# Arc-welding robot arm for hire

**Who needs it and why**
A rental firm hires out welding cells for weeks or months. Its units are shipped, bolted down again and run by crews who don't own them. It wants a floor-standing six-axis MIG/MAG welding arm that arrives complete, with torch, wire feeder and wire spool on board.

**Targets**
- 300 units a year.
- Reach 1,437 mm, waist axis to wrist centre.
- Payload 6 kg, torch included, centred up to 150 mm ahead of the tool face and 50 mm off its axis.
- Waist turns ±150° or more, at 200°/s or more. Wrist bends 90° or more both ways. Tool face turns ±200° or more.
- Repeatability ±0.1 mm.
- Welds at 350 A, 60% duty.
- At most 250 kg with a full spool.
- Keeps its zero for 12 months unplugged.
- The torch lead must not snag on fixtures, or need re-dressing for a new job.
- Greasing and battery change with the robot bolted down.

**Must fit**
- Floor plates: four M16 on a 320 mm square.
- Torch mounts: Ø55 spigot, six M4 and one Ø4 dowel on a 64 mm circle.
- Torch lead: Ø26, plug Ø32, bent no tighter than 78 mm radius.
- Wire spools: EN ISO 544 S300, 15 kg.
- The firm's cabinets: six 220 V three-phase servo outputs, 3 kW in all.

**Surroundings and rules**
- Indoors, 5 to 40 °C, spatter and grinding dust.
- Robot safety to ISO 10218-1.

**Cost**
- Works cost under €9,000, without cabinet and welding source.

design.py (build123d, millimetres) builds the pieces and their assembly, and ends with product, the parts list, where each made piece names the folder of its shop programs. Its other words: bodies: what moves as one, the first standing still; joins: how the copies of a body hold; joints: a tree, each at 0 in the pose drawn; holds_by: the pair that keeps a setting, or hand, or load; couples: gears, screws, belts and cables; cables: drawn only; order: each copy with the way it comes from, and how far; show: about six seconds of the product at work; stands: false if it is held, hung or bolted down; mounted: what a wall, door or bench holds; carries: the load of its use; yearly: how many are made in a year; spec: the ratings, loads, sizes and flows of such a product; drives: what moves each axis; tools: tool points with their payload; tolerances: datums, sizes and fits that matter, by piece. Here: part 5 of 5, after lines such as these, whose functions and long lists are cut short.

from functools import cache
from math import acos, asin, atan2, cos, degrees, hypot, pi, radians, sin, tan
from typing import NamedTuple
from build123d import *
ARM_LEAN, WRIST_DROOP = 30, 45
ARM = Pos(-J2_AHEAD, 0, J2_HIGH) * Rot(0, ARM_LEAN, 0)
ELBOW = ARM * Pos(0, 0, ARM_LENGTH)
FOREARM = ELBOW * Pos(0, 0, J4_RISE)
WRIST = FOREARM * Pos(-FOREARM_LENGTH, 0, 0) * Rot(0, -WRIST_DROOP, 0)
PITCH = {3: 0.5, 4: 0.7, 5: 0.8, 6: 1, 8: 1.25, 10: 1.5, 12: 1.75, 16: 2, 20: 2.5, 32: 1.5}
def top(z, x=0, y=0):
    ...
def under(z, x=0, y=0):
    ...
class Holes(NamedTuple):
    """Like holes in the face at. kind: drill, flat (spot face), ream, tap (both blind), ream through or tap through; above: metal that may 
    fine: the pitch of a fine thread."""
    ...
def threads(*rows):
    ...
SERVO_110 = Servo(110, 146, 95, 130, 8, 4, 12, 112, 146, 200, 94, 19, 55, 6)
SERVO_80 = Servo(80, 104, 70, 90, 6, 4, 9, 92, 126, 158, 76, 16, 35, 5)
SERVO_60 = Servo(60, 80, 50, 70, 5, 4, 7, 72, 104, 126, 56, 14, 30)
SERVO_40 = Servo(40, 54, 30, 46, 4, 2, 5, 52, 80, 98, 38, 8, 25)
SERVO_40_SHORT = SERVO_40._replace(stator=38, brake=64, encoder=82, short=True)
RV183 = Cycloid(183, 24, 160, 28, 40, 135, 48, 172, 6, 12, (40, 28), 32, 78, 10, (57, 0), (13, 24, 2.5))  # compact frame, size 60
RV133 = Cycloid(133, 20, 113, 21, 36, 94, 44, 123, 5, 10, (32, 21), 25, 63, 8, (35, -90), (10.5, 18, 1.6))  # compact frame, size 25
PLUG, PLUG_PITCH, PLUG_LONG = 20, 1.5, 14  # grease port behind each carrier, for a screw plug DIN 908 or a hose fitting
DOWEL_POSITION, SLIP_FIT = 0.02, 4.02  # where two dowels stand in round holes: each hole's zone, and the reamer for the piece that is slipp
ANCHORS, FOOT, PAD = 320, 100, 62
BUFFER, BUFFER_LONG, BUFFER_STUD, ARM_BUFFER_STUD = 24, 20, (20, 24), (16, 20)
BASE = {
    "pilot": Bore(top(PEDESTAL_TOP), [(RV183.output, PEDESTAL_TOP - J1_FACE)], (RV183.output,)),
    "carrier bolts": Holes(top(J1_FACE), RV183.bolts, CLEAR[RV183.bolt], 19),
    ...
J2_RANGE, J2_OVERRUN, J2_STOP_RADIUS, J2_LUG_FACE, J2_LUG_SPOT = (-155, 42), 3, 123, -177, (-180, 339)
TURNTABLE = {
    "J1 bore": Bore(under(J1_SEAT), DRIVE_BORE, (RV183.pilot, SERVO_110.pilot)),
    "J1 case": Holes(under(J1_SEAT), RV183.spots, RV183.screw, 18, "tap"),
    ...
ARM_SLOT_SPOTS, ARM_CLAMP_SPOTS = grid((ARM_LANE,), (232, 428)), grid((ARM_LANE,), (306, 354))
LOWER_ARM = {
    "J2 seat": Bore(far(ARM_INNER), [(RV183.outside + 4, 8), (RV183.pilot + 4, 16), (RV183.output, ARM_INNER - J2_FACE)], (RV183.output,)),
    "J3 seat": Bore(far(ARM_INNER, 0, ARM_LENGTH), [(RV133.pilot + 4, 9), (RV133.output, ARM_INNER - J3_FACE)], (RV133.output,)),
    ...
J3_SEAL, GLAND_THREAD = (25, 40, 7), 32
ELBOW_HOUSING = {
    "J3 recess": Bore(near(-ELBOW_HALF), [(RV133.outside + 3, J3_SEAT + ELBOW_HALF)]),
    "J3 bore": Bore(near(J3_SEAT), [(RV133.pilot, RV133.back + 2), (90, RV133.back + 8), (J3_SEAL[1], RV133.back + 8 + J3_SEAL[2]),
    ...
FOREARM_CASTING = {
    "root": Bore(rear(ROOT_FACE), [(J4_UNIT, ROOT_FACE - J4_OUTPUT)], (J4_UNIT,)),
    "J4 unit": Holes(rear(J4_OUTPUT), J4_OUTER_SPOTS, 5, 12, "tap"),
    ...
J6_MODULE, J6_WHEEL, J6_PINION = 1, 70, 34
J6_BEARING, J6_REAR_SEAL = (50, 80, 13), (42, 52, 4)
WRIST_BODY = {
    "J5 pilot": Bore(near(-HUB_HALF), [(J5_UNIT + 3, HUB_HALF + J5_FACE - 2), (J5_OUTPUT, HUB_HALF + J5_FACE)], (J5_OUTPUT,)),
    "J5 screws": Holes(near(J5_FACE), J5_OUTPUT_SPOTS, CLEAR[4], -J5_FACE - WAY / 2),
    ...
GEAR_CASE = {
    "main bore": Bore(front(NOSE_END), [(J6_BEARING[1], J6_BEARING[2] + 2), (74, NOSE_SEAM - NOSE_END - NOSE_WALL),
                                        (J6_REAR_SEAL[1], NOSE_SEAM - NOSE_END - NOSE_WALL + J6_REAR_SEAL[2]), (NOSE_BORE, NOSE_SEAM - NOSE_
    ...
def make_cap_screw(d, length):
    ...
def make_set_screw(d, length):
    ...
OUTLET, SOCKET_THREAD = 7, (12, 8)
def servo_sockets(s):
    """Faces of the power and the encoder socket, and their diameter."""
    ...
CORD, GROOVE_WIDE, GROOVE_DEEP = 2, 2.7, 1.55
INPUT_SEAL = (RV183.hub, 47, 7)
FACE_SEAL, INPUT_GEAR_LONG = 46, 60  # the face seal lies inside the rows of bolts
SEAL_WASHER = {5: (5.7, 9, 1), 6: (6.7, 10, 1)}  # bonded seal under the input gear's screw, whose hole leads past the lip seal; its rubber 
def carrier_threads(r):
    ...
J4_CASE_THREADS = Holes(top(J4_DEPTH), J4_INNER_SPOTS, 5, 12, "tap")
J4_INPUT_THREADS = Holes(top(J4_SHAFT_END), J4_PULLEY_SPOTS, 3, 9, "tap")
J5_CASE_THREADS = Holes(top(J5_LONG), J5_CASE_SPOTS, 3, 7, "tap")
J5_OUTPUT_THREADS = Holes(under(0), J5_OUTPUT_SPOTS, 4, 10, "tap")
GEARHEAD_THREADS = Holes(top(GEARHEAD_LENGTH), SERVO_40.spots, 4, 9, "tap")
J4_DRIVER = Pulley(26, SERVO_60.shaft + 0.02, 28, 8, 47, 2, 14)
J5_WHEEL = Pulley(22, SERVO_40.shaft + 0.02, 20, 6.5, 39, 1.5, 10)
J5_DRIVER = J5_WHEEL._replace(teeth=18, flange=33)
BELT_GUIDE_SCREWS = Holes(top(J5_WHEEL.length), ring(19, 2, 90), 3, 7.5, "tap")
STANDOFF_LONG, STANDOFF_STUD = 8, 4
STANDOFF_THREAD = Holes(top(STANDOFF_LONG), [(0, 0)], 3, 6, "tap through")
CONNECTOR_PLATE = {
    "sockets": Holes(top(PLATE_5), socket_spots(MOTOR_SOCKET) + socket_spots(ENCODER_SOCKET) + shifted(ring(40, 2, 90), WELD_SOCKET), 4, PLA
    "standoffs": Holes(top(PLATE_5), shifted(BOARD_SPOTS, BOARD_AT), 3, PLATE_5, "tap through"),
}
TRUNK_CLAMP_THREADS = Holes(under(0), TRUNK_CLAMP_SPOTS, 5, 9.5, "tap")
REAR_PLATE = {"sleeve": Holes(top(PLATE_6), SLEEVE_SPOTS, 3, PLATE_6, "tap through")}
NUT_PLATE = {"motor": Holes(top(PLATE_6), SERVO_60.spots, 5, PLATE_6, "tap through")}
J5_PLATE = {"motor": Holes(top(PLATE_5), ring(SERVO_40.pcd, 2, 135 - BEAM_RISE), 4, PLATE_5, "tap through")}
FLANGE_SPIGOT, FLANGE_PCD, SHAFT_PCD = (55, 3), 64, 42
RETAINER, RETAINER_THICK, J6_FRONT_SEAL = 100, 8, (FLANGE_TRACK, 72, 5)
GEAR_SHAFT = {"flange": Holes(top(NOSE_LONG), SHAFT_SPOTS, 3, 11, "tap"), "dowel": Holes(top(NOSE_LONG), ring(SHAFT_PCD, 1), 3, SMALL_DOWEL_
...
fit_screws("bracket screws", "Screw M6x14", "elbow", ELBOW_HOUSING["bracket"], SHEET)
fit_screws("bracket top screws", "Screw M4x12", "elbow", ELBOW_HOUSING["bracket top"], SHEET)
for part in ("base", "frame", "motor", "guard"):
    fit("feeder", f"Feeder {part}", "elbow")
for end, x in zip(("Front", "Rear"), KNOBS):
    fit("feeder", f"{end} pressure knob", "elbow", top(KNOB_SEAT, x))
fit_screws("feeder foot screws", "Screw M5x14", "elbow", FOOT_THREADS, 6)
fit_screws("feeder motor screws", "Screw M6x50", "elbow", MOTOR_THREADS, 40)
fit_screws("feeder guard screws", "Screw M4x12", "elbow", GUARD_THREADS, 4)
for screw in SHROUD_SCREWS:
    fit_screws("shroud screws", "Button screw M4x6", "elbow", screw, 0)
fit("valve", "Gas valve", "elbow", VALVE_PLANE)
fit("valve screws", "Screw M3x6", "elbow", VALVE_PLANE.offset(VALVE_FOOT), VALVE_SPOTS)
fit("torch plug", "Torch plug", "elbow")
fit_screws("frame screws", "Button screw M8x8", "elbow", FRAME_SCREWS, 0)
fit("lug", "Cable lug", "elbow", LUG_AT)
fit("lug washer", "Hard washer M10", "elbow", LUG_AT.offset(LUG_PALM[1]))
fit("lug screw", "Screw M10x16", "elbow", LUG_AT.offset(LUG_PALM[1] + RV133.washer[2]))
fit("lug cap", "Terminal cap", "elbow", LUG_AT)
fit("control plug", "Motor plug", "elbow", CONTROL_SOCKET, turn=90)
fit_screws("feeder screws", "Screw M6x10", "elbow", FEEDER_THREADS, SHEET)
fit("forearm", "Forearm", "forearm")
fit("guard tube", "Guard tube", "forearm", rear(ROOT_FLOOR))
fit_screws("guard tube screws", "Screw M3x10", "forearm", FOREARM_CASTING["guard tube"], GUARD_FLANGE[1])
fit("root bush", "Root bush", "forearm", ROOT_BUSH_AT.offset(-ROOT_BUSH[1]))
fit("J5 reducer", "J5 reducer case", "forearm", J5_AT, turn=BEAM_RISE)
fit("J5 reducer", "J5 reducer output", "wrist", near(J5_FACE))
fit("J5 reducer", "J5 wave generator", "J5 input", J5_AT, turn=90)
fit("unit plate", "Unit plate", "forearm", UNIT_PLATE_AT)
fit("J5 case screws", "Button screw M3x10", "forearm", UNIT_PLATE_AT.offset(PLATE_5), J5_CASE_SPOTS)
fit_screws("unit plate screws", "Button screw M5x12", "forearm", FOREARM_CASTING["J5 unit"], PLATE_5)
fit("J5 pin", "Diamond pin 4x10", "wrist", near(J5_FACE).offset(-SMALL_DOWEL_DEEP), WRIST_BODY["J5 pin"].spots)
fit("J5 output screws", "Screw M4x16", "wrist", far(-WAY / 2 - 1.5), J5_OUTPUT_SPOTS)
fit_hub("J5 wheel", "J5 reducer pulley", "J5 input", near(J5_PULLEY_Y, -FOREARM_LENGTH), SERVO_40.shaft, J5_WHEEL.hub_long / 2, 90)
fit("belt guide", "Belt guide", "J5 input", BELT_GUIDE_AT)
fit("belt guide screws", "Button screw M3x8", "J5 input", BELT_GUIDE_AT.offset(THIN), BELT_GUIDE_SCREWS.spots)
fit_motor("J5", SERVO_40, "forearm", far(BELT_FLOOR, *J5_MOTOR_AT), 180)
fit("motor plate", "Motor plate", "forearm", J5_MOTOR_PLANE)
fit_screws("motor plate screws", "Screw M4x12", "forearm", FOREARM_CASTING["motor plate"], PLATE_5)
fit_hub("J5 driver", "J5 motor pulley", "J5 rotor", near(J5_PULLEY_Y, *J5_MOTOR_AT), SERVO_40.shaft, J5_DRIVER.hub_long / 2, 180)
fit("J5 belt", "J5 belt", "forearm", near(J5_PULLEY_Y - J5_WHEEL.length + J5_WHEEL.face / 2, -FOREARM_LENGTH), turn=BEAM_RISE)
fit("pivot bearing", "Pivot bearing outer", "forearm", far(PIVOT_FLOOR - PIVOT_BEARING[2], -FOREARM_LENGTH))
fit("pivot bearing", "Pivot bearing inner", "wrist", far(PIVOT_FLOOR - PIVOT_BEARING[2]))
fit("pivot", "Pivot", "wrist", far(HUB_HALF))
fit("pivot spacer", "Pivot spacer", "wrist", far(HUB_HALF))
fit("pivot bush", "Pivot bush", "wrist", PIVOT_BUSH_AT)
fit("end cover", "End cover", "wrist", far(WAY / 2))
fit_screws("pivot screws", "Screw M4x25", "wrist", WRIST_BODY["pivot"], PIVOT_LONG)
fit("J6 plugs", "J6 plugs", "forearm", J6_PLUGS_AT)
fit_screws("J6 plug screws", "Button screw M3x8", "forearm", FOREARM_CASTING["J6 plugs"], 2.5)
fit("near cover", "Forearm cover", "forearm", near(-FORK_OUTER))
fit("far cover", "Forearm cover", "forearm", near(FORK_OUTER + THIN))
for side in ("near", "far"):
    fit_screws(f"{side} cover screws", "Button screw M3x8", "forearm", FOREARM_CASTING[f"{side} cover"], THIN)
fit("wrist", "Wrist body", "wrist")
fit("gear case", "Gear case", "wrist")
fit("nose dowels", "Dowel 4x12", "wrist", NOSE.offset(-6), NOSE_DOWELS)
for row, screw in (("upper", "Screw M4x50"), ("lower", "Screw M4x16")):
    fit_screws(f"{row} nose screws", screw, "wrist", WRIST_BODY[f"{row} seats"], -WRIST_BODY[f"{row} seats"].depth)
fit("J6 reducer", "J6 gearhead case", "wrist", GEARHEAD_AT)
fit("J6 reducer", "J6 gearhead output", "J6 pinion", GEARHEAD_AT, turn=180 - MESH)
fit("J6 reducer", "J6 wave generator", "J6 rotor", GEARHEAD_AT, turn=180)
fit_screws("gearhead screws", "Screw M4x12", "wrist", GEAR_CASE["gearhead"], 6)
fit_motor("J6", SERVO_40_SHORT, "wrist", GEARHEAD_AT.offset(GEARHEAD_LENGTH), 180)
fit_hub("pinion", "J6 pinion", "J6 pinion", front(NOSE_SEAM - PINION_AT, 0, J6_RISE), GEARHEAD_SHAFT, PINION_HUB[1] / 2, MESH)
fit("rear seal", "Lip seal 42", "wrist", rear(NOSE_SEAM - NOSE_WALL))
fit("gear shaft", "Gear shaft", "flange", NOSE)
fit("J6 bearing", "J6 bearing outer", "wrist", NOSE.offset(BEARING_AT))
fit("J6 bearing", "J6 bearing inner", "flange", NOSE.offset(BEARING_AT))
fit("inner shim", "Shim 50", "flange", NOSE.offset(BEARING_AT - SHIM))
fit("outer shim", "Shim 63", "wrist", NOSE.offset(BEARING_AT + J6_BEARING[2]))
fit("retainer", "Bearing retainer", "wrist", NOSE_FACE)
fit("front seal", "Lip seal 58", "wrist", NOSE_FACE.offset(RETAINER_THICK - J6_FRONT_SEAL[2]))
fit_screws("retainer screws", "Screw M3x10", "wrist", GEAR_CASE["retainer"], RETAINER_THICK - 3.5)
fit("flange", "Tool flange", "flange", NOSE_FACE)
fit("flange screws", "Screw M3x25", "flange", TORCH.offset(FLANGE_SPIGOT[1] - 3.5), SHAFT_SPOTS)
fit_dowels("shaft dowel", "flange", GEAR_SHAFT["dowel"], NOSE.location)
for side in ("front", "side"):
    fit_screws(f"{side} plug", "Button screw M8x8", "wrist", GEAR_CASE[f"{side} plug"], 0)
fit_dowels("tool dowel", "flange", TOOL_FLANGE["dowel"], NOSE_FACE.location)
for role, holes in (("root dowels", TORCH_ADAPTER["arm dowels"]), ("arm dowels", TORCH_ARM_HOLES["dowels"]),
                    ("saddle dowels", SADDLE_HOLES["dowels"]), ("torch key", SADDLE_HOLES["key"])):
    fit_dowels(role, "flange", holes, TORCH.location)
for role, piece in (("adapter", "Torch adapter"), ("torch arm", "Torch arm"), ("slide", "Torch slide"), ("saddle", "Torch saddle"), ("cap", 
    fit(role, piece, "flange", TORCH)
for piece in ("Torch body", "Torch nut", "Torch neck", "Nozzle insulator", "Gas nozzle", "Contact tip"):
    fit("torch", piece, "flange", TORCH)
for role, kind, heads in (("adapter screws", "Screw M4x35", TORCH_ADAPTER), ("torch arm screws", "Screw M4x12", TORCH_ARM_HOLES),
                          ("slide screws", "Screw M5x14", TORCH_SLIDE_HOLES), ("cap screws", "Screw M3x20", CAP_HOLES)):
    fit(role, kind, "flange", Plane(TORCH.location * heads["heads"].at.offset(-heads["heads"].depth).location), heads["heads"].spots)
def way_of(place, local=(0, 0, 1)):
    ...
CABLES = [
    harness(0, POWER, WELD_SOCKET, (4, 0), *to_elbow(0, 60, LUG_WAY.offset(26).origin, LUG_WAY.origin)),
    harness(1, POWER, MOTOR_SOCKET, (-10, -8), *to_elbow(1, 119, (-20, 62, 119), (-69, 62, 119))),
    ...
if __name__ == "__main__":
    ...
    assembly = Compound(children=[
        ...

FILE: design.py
        *copies("Screw M8x50", make_cap_screw(8, 50)),  # Screw M8x50
        *copies("Screw M10x16", make_cap_screw(10, 16)),  # Screw M10x16
        *copies("Screw M10x50", make_cap_screw(10, 50)),  # Screw M10x50
        *copies("Screw M12x35", make_cap_screw(12, 35)),  # Screw M12x35
        *copies("Screw M16x40", make_cap_screw(16, 40)),  # Screw M16x40
        *copies("Set screw M4x5", make_set_screw(4, 5)),  # Set screw M4x5
        *copies("Set screw M4x6", make_set_screw(4, 6)),  # Set screw M4x6
        *copies("Set screw M8x10", make_set_screw(8, 10)),  # Set screw M8x10
        *copies("Set screw M12x8", make_set_screw(12, 8)),  # Set screw M12x8
    ])

# ---------------------------------------------------------------- Product
WHITE, BLACK, STEEL = "white paint", "black paint", "blackened steel"


def made(folder, material, finish, *holes):
    planned = threads(*(h for features in holes for h in features.values() if isinstance(h, Holes)))
    return {"folder": folder, "material": material, "finish": finish, **({"threads": planned} if planned else {})}


def stud(d, length, at=Plane.XY, pitch=None):
    """An outside thread that reaches length below the plane at."""
    return {"male": True, "d": d, "pitch": pitch or PITCH[d], "from": tuple(at.origin), "to": tuple(at.offset(-length).origin)}


def socket_thread(at):
    return {**stud(SOCKET_THREAD[0], SOCKET_THREAD[1] + 2, at, 1), "male": False}


def bought(name, finish, material, grams, *tapped, studs=()):
    listed = [*threads(*tapped), *studs]
    return {"bought": name, "finish": finish, "material": material, "grams": grams, **({"threads": listed} if listed else {})}


def motor_pieces(s, rating, finish, grams):
    name = f"AC servo motor {rating}, flange {s.side}, 220 V, with 24 V brake and absolute encoder"
    power, signal = ([socket_thread(at)] * (s is SERVO_60) for at in servo_sockets(s)[0])
    shares = (0.25, 0.18, 0.18, 0.3, 0.09) if s.short else (0.23, 0.27, 0.19, 0.24, 0.07)
    parts = (("case", finish, "aluminium", [], power), ("stator", "copper", "steel", [], []), ("rotor", "steel", "steel", s.end_threads, []),
             ("brake", finish, "steel", [], []), ("encoder", finish, "aluminium", [], signal))
    return {f"{s.name} {part}": bought(name, look, material, round(grams * share), *tapped, studs=socket)
            for (part, look, material, tapped, socket), share in zip(parts, shares)}


def cycloid_pieces(axis, r, ratio, rating, grams):
    name = f"two-stage cycloidal reducer, compact frame {r.outside}, {ratio}:1, {rating}, with main bearings, output seal and input gear"
    return {f"{axis} reducer case": bought(name, STEEL, "steel", round(0.38 * grams)),
            f"{axis} reducer carrier": bought(name, "steel", "steel", round(0.59 * grams), carrier_threads(r)),
            f"{axis} input gear": bought(name, "steel", "steel", round(0.03 * grams))}


def female(d, pitch, start, end):
    return {"threads": [{"male": False, "d": d, "pitch": pitch, "from": [0, 0, start], "to": [0, 0, end]}]}


J4_NAME, J5_NAME, J6_NAME = "large-bore strain wave reducer size 32, 50:1, with crossed roller bearing", "flat strain wave reducer size 20, 100:1, with crossed roller bearing and input shaft", "strain wave gearbox size 11, 30:1"
FEEDER_NAME, TORCH_NAME, HUB_NAME = "four-roll wire feeder 24 V 80 W, with threaded inserts and a keyed control socket in its insulating base", "air-cooled MIG robot torch 350 A", "spool hub with friction brake for D300 spools"
SIZE_60, SIZE_25 = "600 N m (1500 peak, 2000 tilting)", "245 N m (612 peak, 784 tilting)"
STANDARD = {"Screw": "ISO4762", "Button screw": "ISO7380", "Set screw": "ISO4026", "Dowel": "ISO2338"}
PIECES = {
    "Base": made("base", "cast iron", WHITE, BASE),
    "Turntable": made("turntable", "ductile iron", WHITE, TURNTABLE),
    "Lower arm": made("lower_arm", "aluminium A356", WHITE, LOWER_ARM),
    "Elbow housing": made("elbow_housing", "aluminium A356", WHITE, ELBOW_HOUSING),
    "Forearm": made("forearm", "aluminium A356", WHITE, FOREARM_CASTING),
    "Wrist body": made("wrist_body", "aluminium A356", WHITE, WRIST_BODY),
    "Gear case": made("gear_case", "aluminium A356", WHITE, GEAR_CASE),
    "Connector plate": made("connector_plate", "mild steel S235", WHITE, CONNECTOR_PLATE),
    "Battery lid": made("battery_lid", "mild steel S235", WHITE),
    "Battery board": made("battery_board", "FR4", "green plastic"),
    "Tray lid": made("tray_lid", "mild steel S235", WHITE),
    "Harness guide": made("harness_guide", "structural steel S355", "light grey paint"),
    "Seal ring": made("seal_ring", "aluminium 6061-T6", "aluminium"),
    "Gland bracket": made("gland_bracket", "mild steel S235", BLACK),
    "Rear plate": made("rear_plate", "aluminium 6061-T6", WHITE, REAR_PLATE),
    "Nut plate": made("nut_plate", "mild steel S235", "zinc steel", NUT_PLATE),
    "Cable sleeve": made("cable_sleeve", "acetal (POM)", "light grey plastic"),
    "Elbow lid": made("elbow_lid", "aluminium 5052-H32", WHITE),
    "J4 hollow pulley": made("j4_hollow_pulley", "aluminium 6061-T6", "aluminium"),
    "J4 motor pulley": made("j4_motor_pulley", "aluminium 6061-T6", "aluminium", {"set screw": J4_DRIVER.set_screw}),
    "J5 reducer pulley": made("j5_reducer_pulley", "aluminium 6061-T6", "aluminium", {"set screw": J5_WHEEL.set_screw, "guide": BELT_GUIDE_SCREWS}),
    "J5 motor pulley": made("j5_motor_pulley", "aluminium 6061-T6", "aluminium", {"set screw": J5_DRIVER.set_screw}),
    "Belt guide": made("belt_guide", "aluminium 5052-H32", "aluminium"),
    "Motor plate": made("motor_plate", "mild steel S235", "zinc steel", J5_PLATE),
    "Pivot": made("pivot", "steel C45", STEEL),
    "Forearm cover": made("forearm_cover", "aluminium 5052-H32", BLACK),
    "J6 pinion": made("j6_pinion", "alloy steel 42CrMo4", "steel", PINION),
    "Gear shaft": made("gear_shaft", "alloy steel 42CrMo4", "steel", GEAR_SHAFT),
    "Bearing retainer": made("bearing_retainer", "aluminium 6061-T6", WHITE),
    "Tool flange": made("tool_flange", "alloy steel 42CrMo4", WHITE, TOOL_FLANGE),
    "Torch adapter": made("torch_adapter", "aluminium 6061-T6", BLACK, TORCH_ADAPTER),
    "Torch arm": made("torch_arm", "aluminium 6061-T6", BLACK, TORCH_ARM_HOLES),
    "Torch slide": made("torch_slide", "aluminium 6061-T6", BLACK),
    "Torch saddle": made("torch_saddle", "aluminium 6061-T6", BLACK, SADDLE_HOLES),
    "Torch cap": made("torch_cap", "aluminium 6061-T6", BLACK),

    "Bracket plate": made("bracket_plate", "mild steel S235", BLACK, BRACKET_PLATE),
    "Feeder shelf": made("feeder_shelf", "mild steel S235", BLACK),
    "Shelf gusset": made("shelf_gusset", "mild steel S235", BLACK),
    "Stand foot": made("stand_foot", "structural steel S355", BLACK),
    "Stand post": made("stand_post", "mild steel S235", BLACK),
    "Guide arm": made("guide_arm", "structural steel S355", BLACK),
    "Post spacer": made("post_spacer", "mild steel S235", "zinc steel"),
    "Stand disc": made("stand_disc", "mild steel S235", BLACK),
    "Spool guard": made("spool_guard", "mild steel S235", BLACK),
    "Stand sole": made("stand_sole", "structural steel S355", BLACK),
    "Stand collar": made("stand_collar", "structural steel S355", BLACK),
    "Insulating bush": made("insulating_bush", "phenolic laminate", "black plastic"),
    "Stop post": made("stop_post", "alloy steel 42CrMo4", STEEL),
    "Unit plate": made("unit_plate", "mild steel S235", "zinc steel"),
    "Clamp gusset": made("clamp_gusset", "mild steel S235", BLACK),
    "Clamp bracket": made("clamp_bracket", "mild steel S235", WHITE),
    "Guard tube": made("guard_tube", "acetal (POM)", "black plastic"),
    "Pivot spacer": made("pivot_spacer", "mild steel S235", STEEL),
    **motor_pieces(SERVO_110, "1.8 kW 6 N m", BLACK, 7400), **motor_pieces(SERVO_80, "750 W 2.39 N m", "dark grey paint", 3300),
    **motor_pieces(SERVO_60, "400 W 1.27 N m", BLACK, 1700), **motor_pieces(SERVO_40, "100 W 0.32 N m", BLACK, 560),
    **motor_pieces(SERVO_40_SHORT, "50 W 0.16 N m", BLACK, 450),
    **cycloid_pieces("J1", RV183, 81, SIZE_60, 8900), **cycloid_pieces("J2", RV183, 121, SIZE_60, 8900), **cycloid_pieces("J3", RV133, 107.66, SIZE_25, 3800),
    "J4 reducer output": bought(J4_NAME, "steel", "steel", 950), "J4 reducer case": bought(J4_NAME, STEEL, "steel", 1100, J4_CASE_THREADS),
    "J4 wave generator": bought(J4_NAME, "steel", "steel", 650, J4_INPUT_THREADS),
    "J5 reducer output": bought(J5_NAME, "steel", "steel", 200, J5_OUTPUT_THREADS), "J5 reducer case": bought(J5_NAME, STEEL, "steel", 400, J5_CASE_THREADS),
    "J5 wave generator": bought(J5_NAME, "steel", "steel", 90),
    "J6 gearhead case": bought(J6_NAME, "aluminium", "aluminium", 110, GEARHEAD_THREADS), "J6 gearhead output": bought(J6_NAME, "steel", "steel", 60),
    "J6 wave generator": bought(J6_NAME, "steel", "steel", 25),
    "J6 bearing inner": bought("crossed roller bearing RB5013", "steel", "steel", 110), "J6 bearing outer": bought("crossed roller bearing RB5013", "steel", "steel", 160),
    "Pivot bearing inner": bought("sealed ball bearing 6810-2RS", "steel", "steel", 22), "Pivot bearing outer": bought("sealed ball bearing 6810-2RS", "steel", "steel", 30),
    "J4 belt": bought("toothed belt HTD 390-5M-9", "black rubber", "rubber CR", 14), "J5 belt": bought("toothed belt HTD 425-5M-9", "black rubber", "rubber CR", 15),
    **{f"Lip seal {d}": bought(f"radial shaft seal {d}x{outside}x{wide}", "black rubber", "rubber NBR", 9)
       for d, outside, wide in (INPUT_SEAL, J3_SEAL, J6_REAR_SEAL, J6_FRONT_SEAL)},
    **{f"Pilot O-ring {r.outside}": {"bought": f"ORING {r.pilot - 2 * GROOVE_DEEP:g}x{CORD}", "material": "rubber NBR"} for r in (RV183, RV133)},
    "Face O-ring": {"bought": f"ORING {FACE_SEAL}x{CORD}", "material": "rubber NBR"},
    "Hard washer M12": bought("washer ISO 7089 size 12, 300 HV", "zinc steel", "steel", 6.3), "Hard washer M10": bought("washer ISO 7092 size 10, 300 HV", "zinc steel", "steel", 2.1),
    "Diamond pin 4x10": bought("diamond dowel pin, hardened and ground, shank 4 p6 x 5, head 3.98 x 5", "steel", "steel", 0.8),
    **{f"Sealing washer M{d}": bought(f"bonded sealing washer {bore}x{outside}x{thick}, steel with NBR lip", "zinc steel", "steel", 0.3)
       for d, (bore, outside, thick) in SEAL_WASHER.items()},
    "Shim 50": bought("shim ring DIN 988 50x62x0.3", "steel", "steel", 2.5), "Shim 63": bought("shim ring DIN 988 63x80x0.3", "steel", "steel", 4.5),
    "Grease plug": bought("hex socket screw plug DIN 908 M20x1.5", "zinc steel", "steel", 40, studs=[stud(PLUG, PLUG_LONG, pitch=PLUG_PITCH)]),
    "Grease fitting": bought("straight hose fitting M20x1.5 with collar, for grease hose 10", "zinc steel", "steel", 55, studs=[stud(PLUG, 12, pitch=PLUG_PITCH)]),
    "Grease nipple": bought("bulkhead grease nipple DIN 71412, M12, for grease hose 10", "zinc steel", "steel", 26, studs=[stud(12, 14)]),
    **{piece: bought(f"stop pin 24 x 20 with polyurethane sleeve, stud M{size[0]}, grade 10.9", "black rubber", "steel", grams, studs=[stud(*size)])
       for piece, size, grams in (("Stop buffer", BUFFER_STUD, 115), ("Arm buffer", ARM_BUFFER_STUD, 85))},
    "Loop clamp": bought("split multi-cable clamp with rubber insert, nine ways", "black plastic", "PA6", 45),
    "Trunk clamp": bought("split multi-cable clamp with rubber insert and threaded inserts, five ways", "black plastic", "PA6", 45, TRUNK_CLAMP_THREADS),
    "Wear strip": bought("polyamide sliding strip 165 x 1, cut to length", "black plastic", "PA6", 155),
    "Seam strip": bought("polyamide sliding strip 40 x 1, cut to length", "black plastic", "PA6", 48),
    "Port plug": bought("blanking plug M32x1.5", "light grey plastic", "PA6", 10, studs=[stud(GLAND_THREAD, 8)]),
    "Motor plug": bought("keyed angled circular plug M12x1 with union nut, moulded on its lead", "black plastic", "PA6", 12, studs=[stud(*SOCKET_THREAD, pitch=1)]),
    "J6 plugs": bought("two keyed in-line connectors 10 mm, 250 V 4 A, in a clip", "black plastic", "PA6", 16),
    "Conduit gland M32": bought("conduit gland M32x1.5 with dust membrane", "black plastic", "PA6", 35, studs=[stud(GLAND_THREAD, 9)]),
    "Conduit gland M20": bought("conduit gland M20x1.5 with dust membrane", "black plastic", "PA6", 10, studs=[stud(20, 9, pitch=1.5)]),
    "Gland nut": {**bought("gland lock nut M20x1.5", "black plastic", "PA6", 3), **female(20, 1.5, 0, 5)},
    "Grommet": bought("slit slide-in grommet for a 7 mm lead", "black rubber", "rubber NBR", 2),
    "Blanking grommet": bought("blanking grommet for a hole 10 in 3 mm sheet", "black rubber", "rubber NBR", 0.6),
    "Root bush": bought("slit sealing insert for a seat 20 x 12 and four 5 mm leads", "black rubber", "rubber NBR", 4.5),
    "Pivot bush": bought("slit sealing insert for a seat 24 x 7 and two 5 mm leads", "black rubber", "rubber NBR", 4),
    "End cover": bought("rubber-cased end cover 32x4", "black rubber", "rubber NBR", 4),
    "Cable lug": bought("tinned crimp lug 95 mm2, M10, 45 degrees, with shrink sleeve", "zinc steel", "copper", 62),
    "Terminal cap": bought("insulating cap for an M10 cable lug", "black rubber", "rubber EPDM", 7),
    "Slot grommet": bought("oblong grommet for a slot 62 x 118 in an 8 mm wall", "black rubber", "rubber NBR", 14),
    "Cable entry": bought("split cable entry grommet, nine ways", "black rubber", "rubber NBR", 20),
    "Ring terminal": bought("crimp ring terminal M5 for the 2.5 mm2 earth lead", "zinc steel", "copper", 1.5),
    "Gas valve": bought("gas solenoid valve 2/2, normally closed, 24 V 4 W, bore 2, for 6 mm hose", "black plastic", "brass", 130),
    "Motor socket": bought("heavy-duty bulkhead connector size 16B, 40 pins, 250 V 16 A, keyed, with side lever", "grey paint", "aluminium", 210),
    "Encoder socket": bought("heavy-duty bulkhead connector size 10B, 42 pins, 50 V 10 A, keyed, with side lever", "grey paint", "aluminium", 170),
    "Welding socket": bought("insulated central connector for 350 A, gas and feeder control", "black plastic", "PA6", 190),
    "Harness coupler": bought("keyed power and encoder distribution connector, four axes, 250 V 16 A, with a cord grip for each lead", "black plastic", "PA6", 160),
    "Battery pack": bought("encoder battery pack 3.6 V 5.2 Ah, two ER14505 primary cells, fused, in a case with plug lead", "black plastic", "ABS", 55),
    "Standoff": bought(f"hexagon spacer M3 x {STANDOFF_LONG}, male and female", "zinc steel", "steel", 1.4, STANDOFF_THREAD, studs=[stud(3, STANDOFF_STUD)]),
    "Lock nut M3": {"bought": "ISO10511 M3"}, "Lock nut M6": {"bought": "ISO7040 M6"}, "Nut M12": {"bought": "ISO4035 M12"},
    "Feeder base": bought(FEEDER_NAME, "black plastic", "PA6-GF30", 160, FEEDER_THREADS, studs=[socket_thread(CONTROL_SOCKET)]),
    "Feeder motor": bought(FEEDER_NAME, BLACK, "steel", 2300, MOTOR_THREADS, *SHROUD_SCREWS),
    "Feeder frame": bought(FEEDER_NAME, "aluminium", "aluminium", 1700, PLUG_THREAD, FOOT_THREADS, GUARD_THREADS, TERMINAL_THREAD, FRAME_SCREWS,
                           studs=[stud(8, KNOB_STUD, top(KNOB_SEAT + KNOB_STUD, x)) for x in KNOBS]),
    "Feeder guard": bought(FEEDER_NAME, "black plastic", "PA6", 40), **{f"{end} pressure knob": bought(FEEDER_NAME, "black plastic", "PA6", 28, KNOB_THREAD)
            for end in ("Front", "Rear")},
    "Torch plug": bought("swivelling power pin of the torch cable, M12, with its sleeve", "black plastic", "brass", 200, studs=[stud(12, 10, PLUG_THREAD.at)]),
    "Torch body": bought(TORCH_NAME, "black plastic", "PA6-GF30", 480), "Torch nut": bought(TORCH_NAME, "copper", "copper", 60),
    "Torch neck": bought(TORCH_NAME, "black rubber", "copper", 210),
    "Nozzle insulator": bought(TORCH_NAME, "copper", "copper", 30), "Gas nozzle": bought(TORCH_NAME, "chrome", "copper", 55),
    "Contact tip": bought(TORCH_NAME, "copper", "copper", 13),
    "Spool spindle": bought(HUB_NAME, BLACK, "aluminium", 520, HUB_THREADS),
    "Spool hub": bought(HUB_NAME, "black plastic", "PA6", 170, studs=[stud(SPOOL_BORE - 4, 13, under(HUB_FLANGE + 3.1 + SPOOL_WIDE), 3)]),
    "Spool nut": {**bought("spool retaining nut Tr48x3", "black plastic", "PA6", 30), **female(SPOOL_BORE - 4, 3, 0, 14)},
    "Wire spool": {**bought("D300 spool with 15 kg of welding wire 1.2", "white plastic", "steel", 15700), "prop": True},
    "Wire coupling": bought("wire conduit quick coupling M12", "chrome", "brass", 60, studs=[stud(12, 20)]),
    **{piece: {"bought": f"{STANDARD[kind]} {size}", **({"finish": "zinc steel"} if kind != "Dowel" else {})}
       for piece in dict.fromkeys(c[1].rpartition("-")[0] for c in COPIES) for kind, _, size in [piece.rpartition(" ")] if kind in STANDARD},
}


def put(role, travel=0, way=1, **more):
    """A step: the copies of a role come in along their own z, or against it, or along another of their directions."""
    place = place_of(role)
    return {"put": named(role), **({"from": tuple(way_of(place, way if isinstance(way, tuple) else (0, 0, way))), "travel": travel} if travel else {}), **more}


def group(name, *steps):
    return {"group": name, "steps": list(steps)}


def bring(name, frame, way, travel):
    return {"put": [f"@{name}"], "from": tuple(way_of(frame, way)), "travel": travel}


def driven(axis, seat):
    """Seal, reducer and motor go into their housing."""
    seal = [group(f"{axis} seal", put(f"{axis} seal ring"), put(f"{axis} seal", 10, -1)),
            bring(f"{axis} seal", seat, (0, 0, -1), 90)] if named(f"{axis} seal ring") else [put(f"{axis} seal", 70, -1)]
    return [*seal, group(f"{axis} reducer", put(f"{axis} reducer"), put(f"{axis} pilot seal", in_place="opened"), put(f"{axis} face seal", 5, -1), put(f"{axis} dowels", 20, -1)),
            bring(f"{axis} reducer", seat, (0, 0, -1), 110),
            put(f"{axis} case screws", 70), put(f"{axis} motor", 150), put(f"{axis} motor screws", 200), put(f"{axis} gear seal", 30), put(f"{axis} gear screw", 100)]


def clamp_steps(end, clamp, slot):
    """A clamp goes into the arm through the slot next to it."""
    path = [tuple(way_of(ARM, move)) for move in ((0, 0, slot[1] - clamp[1]), (0, 60, 0))]
    return [put(f"{end} clamp", path=path), put(f"{end} clamp screws", 25)]


def each(role, travel):
    """One step for each copy of a role, along its own z."""
    return [{"put": [name], "from": tuple(way_of(place)), "travel": travel} for r, name, _, place in COPIES if r == role]


def gland_steps(end):
    return [group(f"{end} gland", put(f"{end} bracket"), put(f"{end} gland", 12), put(f"{end} gland nut", 30)), bring(f"{end} gland", ARM, (0, -1, 0), 60),
            put(f"{end} bracket screws", 60)]


# Screws (class 12.9 at the reducers) go in with thread locker; grease plugs, lids, covers and the seams of the nose with liquid gasket.
# The harness is laid in the base and clamped while the turntable hangs over it, and is pulled through the arm before the lids go on
ORDER = [
    put("base"), put("stop post", 120), put("stop post screws", 120), put("wear strip", 200), put("seam strip", 40), put("base clamp", 240), put("base clamp screws", 240),
    group("turntable", put("turntable"), *driven("J1", place_of("J1 reducer")), put("J1 fillers", 15), put("buffer", 25), *driven("J2", place_of("J2 reducer")),
          put("J2 filler", 15), put("entry", 20), put("turntable clamp", 60), put("turntable clamp screws", 80)),
    bring("turntable", Pos(), (0, 0, 1), 80), put("J1 bolts", 220), put("J1 plug", 200),
    group("lower arm", put("lower arm"), put("arm buffer", 25), *(step for sizes in zip(("lower", "upper"), ARM_CLAMP_SPOTS, ARM_SLOT_SPOTS) for step in clamp_steps(*sizes)),
          put("slot grommets", 15, -1), put("arm earth terminal", 10), put("arm earth screw", 15), *gland_steps("lower"), *gland_steps("upper"),
          group("arm clamp", put("clamp bracket"), put("arm clamp", 20), put("arm clamp screws", 20)), bring("arm clamp", ARM, (0, 1, 0), 20), put("clamp bracket screws", 20)),
    bring("lower arm", ARM, (0, -1, 0), 40), put("J2 washers", 60), put("J2 bolts", 80), put("J2 plug", 60),
    group("upper arm", put("elbow"), *driven("J3", place_of("J3 reducer")), put("J3 filler", 15), put("barrel plug", 15), put("web plug", 15),
          put("elbow gland", 15), put("coupler", 50), put("coupler screws", 40),
          group("forearm", put("forearm"), put("root bush", 60), put("guard tube", 55), put("guard tube screws", 220),
                group("J4 reducer", put("J4 reducer"), put("J4 dowel", 10, -1)), bring("J4 reducer", ELBOW, (1, 0, 0), 180), put("J4 output screws", 40)),
          bring("forearm", ELBOW, (-1, 0, 0), 180), put("J4 case screws", 260),
          put("J4 wheel", 260), put("J4 wheel screws", 260), put("J4 belt", 260),
          group("J4 motor", put("rear plate"), put("J4 motor", 40), put("nut plate", 30, -1), put("J4 motor screws", 140), put("J4 driver", 25), put("J4 driver screw", 20)),
          bring("J4 motor", ELBOW, (1, 0, 0), 260), put("rear plate screws", 30), put("sleeve", 300), put("sleeve screws", 35),
          put("J4 plugs", 50), put("grommets", 25), put("elbow lid", 160, (0, -1, 0)), put("elbow lid screws", 20), put("port plug", 15)),
    bring("upper arm", ELBOW, (0, 1, 0), 200), put("J3 washers", 40), put("J3 bolts", 70), put("J3 plug", 40),
    group("wrist", put("wrist"), put("J5 pin", 20), put("nose dowels", 15),
          group("nose", put("gear case"), put("rear seal", 70, -1), put("front plug", 15), put("side plug", 15),
                group("gear shaft", put("gear shaft"), put("shaft dowel", 10), put("inner shim", 20), put("J6 bearing", 20)), bring("gear shaft", WRIST, (-1, 0, 0), 70),
                put("outer shim", 10), group("retainer", put("retainer"), put("front seal", 10)), bring("retainer", WRIST, (-1, 0, 0), 10), put("retainer screws", 20),
                put("flange", 15), put("flange screws", 35), put("tool dowel", 10),
                # The gearhead goes into mesh last, and its screws are tightened once the backlash is read at the flange.
                group("gearhead", put("J6 reducer"), put("pinion", 25), put("pinion screw", 20)), bring("gearhead", WRIST, (1, 0, 0), 40),
                put("gearhead screws", 50), put("J6 motor", 30), put("J6 motor screws", 110)),
          bring("nose", WRIST, (-1, 0, 0), 150), put("upper nose screws", 60), put("lower nose screws", 30)),
    bring("wrist", FOREARM, (-1, 0, 0), 160),
    group("J5 reducer", put("J5 reducer"), put("J5 wheel", 25), put("J5 wheel screw", 20), put("unit plate", 25), put("J5 case screws", 25)),
    bring("J5 reducer", FOREARM, (0, -1, 0), 65), put("unit plate screws", 40), put("J5 output screws", 140),
    put("end cover", 70), group("pivot", put("pivot"), put("pivot bearing", 25, -1), put("pivot spacer", 20, -1)), bring("pivot", FOREARM, (0, 1, 0), 55),
    put("pivot screws", 55), put("pivot bush", 45), put("J6 plugs", 35), put("J6 plug screws", 40),
    group("J5 motor", put("motor plate"), put("J5 motor", 30), put("J5 motor screws", 110), put("J5 driver", 25), put("J5 driver screw", 20)),
    bring("J5 motor", FOREARM, (0, -1, 0), 145), put("motor plate screws", 50),
    put("J5 belt", 20), put("belt guide", 10), put("belt guide screws", 15), put("near cover", 10), put("near cover screws", 15),
    put("far cover", 10, -1), put("far cover screws", 15),
    group("connector plate", put("connector plate"), put("standoffs", 12), put("sockets", 30), put("socket screws", 40), put("nipple", 30),
          put("nipple nut", 25), put("board", 30), put("board screws", 30)),
    put("base earth terminal", 180), put("base earth screw", 180), bring("connector plate", Pos(), (1, 0, 0), 40), put("plate screws", 15),
    group("battery lid", put("battery lid"), put("battery", 10), put("battery screws", 15), put("battery nuts", 25)),
    {"put": ["@battery lid"], "path": [[0, 0, 24], [110, 0, 0]]}, put("battery lid screws", 15),
    group("tray lid", put("tray lid"), put("guide", 10), put("guide screws", 25), put("guide nuts", 15), put("tray clamp", 20), put("tray clamp screws", 20)),
    bring("tray lid", Pos(), (0, 0, 1), 220), put("tray lid screws", 15),
    group("stand", put("post"), put("foot", 20, (-1, 0, 0)), put("sole", 20, -1),
          put("collar", 250, (-sin(radians(POST_LEAN)), 0, cos(radians(POST_LEAN)))), put("guide arm", 20)), bring("stand", Pos(), (1, 0, 0), 60), put("foot screws", 30),
    put("outer bush", 10), put("inner bush", 10), put("coupling", 35), put("coupling nut", 30), put("disc", 20), put("guard", 20), put("spindle", 20),
    put("spacers", 70, (-sin(radians(POST_LEAN)), cos(radians(POST_LEAN)), 0)), put("post screws", 60), put("hub screws", 30), put("spool", 130), put("spool nut", 20),
    group("feeder bracket", put("bracket plate"), put("shelf", 20, (1, 0, 0)), put("gussets", 30, (1, -1, 0)), put("key grommets", 8)),
    bring("feeder bracket", ELBOW, (1, 0, 0), 40),
    put("bracket screws", 200), put("bracket top screws", 20), put("valve", 20), put("valve screws", 60), put("elbow clamp", 20), put("elbow clamp screws", 20),
    group("feeder", put("feeder"), put("feeder foot screws", 20), put("feeder motor screws", 70), put("feeder guard screws", 35),
          *each("shroud screws", 12), put("frame screws", 12), put("torch plug", 20, (-1, 0, 0))), bring("feeder", ELBOW, (0, 0, 1), 200), put("feeder screws", 130),
    put("lug", 40), put("lug washer", 20), put("lug screw", 30), put("lug cap", 40), put("control plug", 20),
    group("adapter", put("adapter"), put("root dowels", 20)), bring("adapter", WRIST, (-1, 0, 0), 15), put("adapter screws", 45),
    put("torch arm", 20, (0, -1, 0)), put("torch arm screws", 20), put("arm dowels", 10),

    group("torch", put("saddle"), put("torch key", 25), put("saddle dowels", 10), put("torch", 110, (0, 1, 0)), put("cap", 40, (0, 1, 0)), put("cap screws", 40)),
    bring("torch", WRIST, (-1, 0, 0), 160), put("slide", 20, (0, -1, 0)), put("slide screws", 20),
]


def hinge(name, on, moves, role, limits=None, way=1):
    place = place_of(role)
    return {"name": name, "type": "hinge", "on": on, "moves": moves, "at": tuple(place.position), "axis": tuple(way_of(place) * way), **({"range": limits} if limits else {})}


def unit(follows, drive, ratio, axis, fast, slow):
    return {"follows": follows, "drive": drive, "ratio": ratio, "between": [one(f"{axis} reducer", fast), one(f"{axis} reducer", slow)], "unit": True}


def drive(axis, rated, peak, speed):
    return {"joint": axis, "by": [one(f"{axis} motor", "stator"), one(f"{axis} motor", "rotor")], "rated": rated, "peak": peak, "speed": speed, "brake": True}


def dowelled(*rows):
    """Dowel holes that are reamed in one set-up: the first row's face is datum A, its first hole B."""
    point = lambda holes, u, v, deep: tuple(holes.at.from_local_coords((u, v, -deep)))
    first, (u, v) = rows[0], rows[0].spots[0]
    return {"datums": [point(first, u + first.d, v, 0), point(first, u + first.d / 2, v, first.depth / 2)],
            "features": [{"at": point(holes, *spot, holes.depth / 2), "d": holes.d, "size": "H7", "position": DOWEL_POSITION} for holes in rows for spot in holes.spots]}


product = {
    "name": "Six-axis arc-welding robot, 1,437 mm, 6 kg",
    "yearly": 300,
    "pieces": PIECES,
    "bodies": {body: [name for _, name, b, _ in COPIES if b == body] for body in FRAME},
    "joins": [
        *([one(f"{axis} seal ring"), one("turntable"), "press"] for axis in ("J1", "J2")), *([one(f"{axis} seal"), one(f"{axis} seal ring"), "press"] for axis in ("J1", "J2")),
        [one("J3 seal"), one("elbow"), "press"], [one("rear seal"), one("gear case"), "press"], [one("front seal"), one("retainer"), "press"],
        [one("entry"), one("turntable"), "press"],
        [one("root bush"), one("forearm"), "press"], [one("pivot bush"), one("pivot"), "press"], [one("end cover"), one("wrist"), "press"],
        [one("pivot bearing", "inner"), one("pivot"), "press"],
        [one("J6 bearing", "inner"), one("gear shaft"), "press"],
        *([dowel, seat, "press"] for role, seat in (
            *((f"{axis} dowels", one(f"{axis} reducer", "carrier")) for axis in ("J1", "J2", "J3")), ("J4 dowel", one("J4 reducer", "output")),
            ("J5 pin", one("wrist")), ("nose dowels", one("wrist")), ("shaft dowel", one("gear shaft")), ("tool dowel", one("flange")),
            ("root dowels", one("adapter")), ("arm dowels", one("torch arm")), ("saddle dowels", one("saddle")), ("torch key", one("saddle"))) for dowel in named(role)),
        [one("wear strip"), one("base"), "glue"], [one("seam strip"), one("base"), "glue"],
        [one("foot"), one("post"), "weld"], [one("guide arm"), one("post"), "weld"], [one("shelf"), one("bracket plate"), "weld"],  # MAG fillet welds
        *([one(rib), one(member), "weld"] for rib in ("sole", "collar") for member in ("foot", "post")),
        *([gusset, one(plate), "weld"] for gusset in named("gussets") for plate in ("shelf", "bracket plate")),
        [one("torch", "body"), one("saddle"), "clamp"], [one("torch", "body"), one("cap"), "clamp"], [one("lug cap"), one("feeder", "frame"), "clamp"],
    ],
    "joints": [
        hinge("J1", "base", "turntable", "J1 reducer", [-169, 169]),
        hinge("J2", "turntable", "lower arm", "J2 reducer", [limit - ARM_LEAN for limit in J2_RANGE]),
        hinge("J3", "lower arm", "elbow", "J3 reducer", [-80, 80]),
        hinge("J4", "elbow", "forearm", "J4 reducer", [-150, 150]),
        hinge("J5", "forearm", "wrist", "J5 reducer", [WRIST_DROOP - 130, WRIST_DROOP + 105], -1),
        hinge("J6", "wrist", "flange", "J6 bearing", [-220, 220]),
        *(hinge(f"{axis} rotor", body, f"{axis} rotor", f"{axis} motor")
          for axis, body in (("J1", "turntable"), ("J2", "turntable"), ("J3", "elbow"), ("J4", "elbow"), ("J5", "forearm"), ("J6", "wrist"))),
        hinge("J4 input", "elbow", "J4 input", "J4 wheel"), hinge("J5 input", "forearm", "J5 input", "J5 wheel", way=-1), hinge("J6 pinion", "wrist", "J6 pinion", "pinion"),
        {**hinge("spool", "turntable", "spool", "spindle"), "holds_by": named("spindle")},  # the friction brake of the hub
    ],
    "couples": [
        unit("J1 rotor", "J1", -81, "J1", "gear", "carrier"), unit("J2 rotor", "J2", 121, "J2", "gear", "carrier"), unit("J3 rotor", "J3", -107.66, "J3", "gear", "carrier"),
        unit("J4 input", "J4", -50, "J4", "wave", "output"), {"follows": "J4 rotor", "drive": "J4 input", "between": [one("J4 driver"), one("J4 wheel")], "belt": one("J4 belt")},
        unit("J5 input", "J5", -100, "J5", "wave", "output"),
        {"follows": "J5 rotor", "drive": "J5 input", "between": [one("J5 driver"), one("J5 wheel")], "belt": one("J5 belt")},
        {"follows": "J6 pinion", "drive": "J6", "ratio": -J6_WHEEL / J6_PINION, "between": [one("pinion"), one("gear shaft")]},
        unit("J6 rotor", "J6 pinion", 30, "J6", "wave", "output"),
    ],
    # Rated torque: motor x ratio x 0.8 (cycloidal) or 0.65 to 0.7 (strain wave); peak: three times that.
    # The drives are limited to what the reducer bears where that is less: the peaks of J2, J3 and J5, and both figures of J4 and J6.
    "drives": [drive("J1", 389, 1166, 259), drive("J2", 580, 1500, 160), drive("J3", 205, 612, 296), drive("J4", 43, 92, 294),
               drive("J5", 27, 57, 294), drive("J6", 4.5, 9, 427)],
    "tools": [{"on": one("flange"), "at": tuple(place_of("adapter").position), "payload_kg": 6}],
    "tolerances": {"Wrist body": dowelled(WRIST_BODY["dowels"]), "Gear case": dowelled(GEAR_CASE["dowels"]), "Torch adapter": dowelled(TORCH_ADAPTER["arm dowels"]),
                   "Torch arm": dowelled(TORCH_ARM_HOLES["dowels"], TORCH_ARM_HOLES["root dowels"]), "Torch slide": dowelled(TORCH_SLIDE_HOLES["dowels"]),
                   "Torch saddle": dowelled(SADDLE_HOLES["dowels"])},
    "cables": CABLES,
    "order": ORDER,
    "show": [
        {"move": {"J1": 40, "J2": -40, "J3": -5, "J5": -10}, "seconds": 1.2},
        {"move": {"J1": 20, "J2": -62, "J3": -8, "J4": 25, "J5": 5, "J6": 60}, "seconds": 0.8},
        {"move": {"J1": -20, "J4": -25, "J6": -60, "spool": 90}, "seconds": 1.8, "steady": True},
        {"move": {"J1": -60, "J2": -15, "J3": 30, "J4": 130, "J5": 50, "J6": 170}, "seconds": 1.2},
        {"move": {"J1": 0, "J2": 0, "J3": 0, "J4": 0, "J5": 0, "J6": 0}, "seconds": 1.2},
    ],
    "stands": False,
    "mounted": [one("base")],
    "carries": [{"on": [one("shelf")], "newtons": 150}],
    "spec": {"grams": 222000, "volts": 220, "watts": 3000, "mates": [[one("base"), f"holes {ANCHORS}"], [one("flange"), f"PCD {FLANGE_PCD}"]],
             "flows": [{"of": "argon", "bar": 0.2, "bore": 2, "in": tuple((place_of("torch") * Pos(0, 0, 12)).position),
                        "out": tuple((place_of("torch") * NOZZLE_AT.location * Pos(5.6, 0, WIRE_TIP - 10)).position)}]},
}
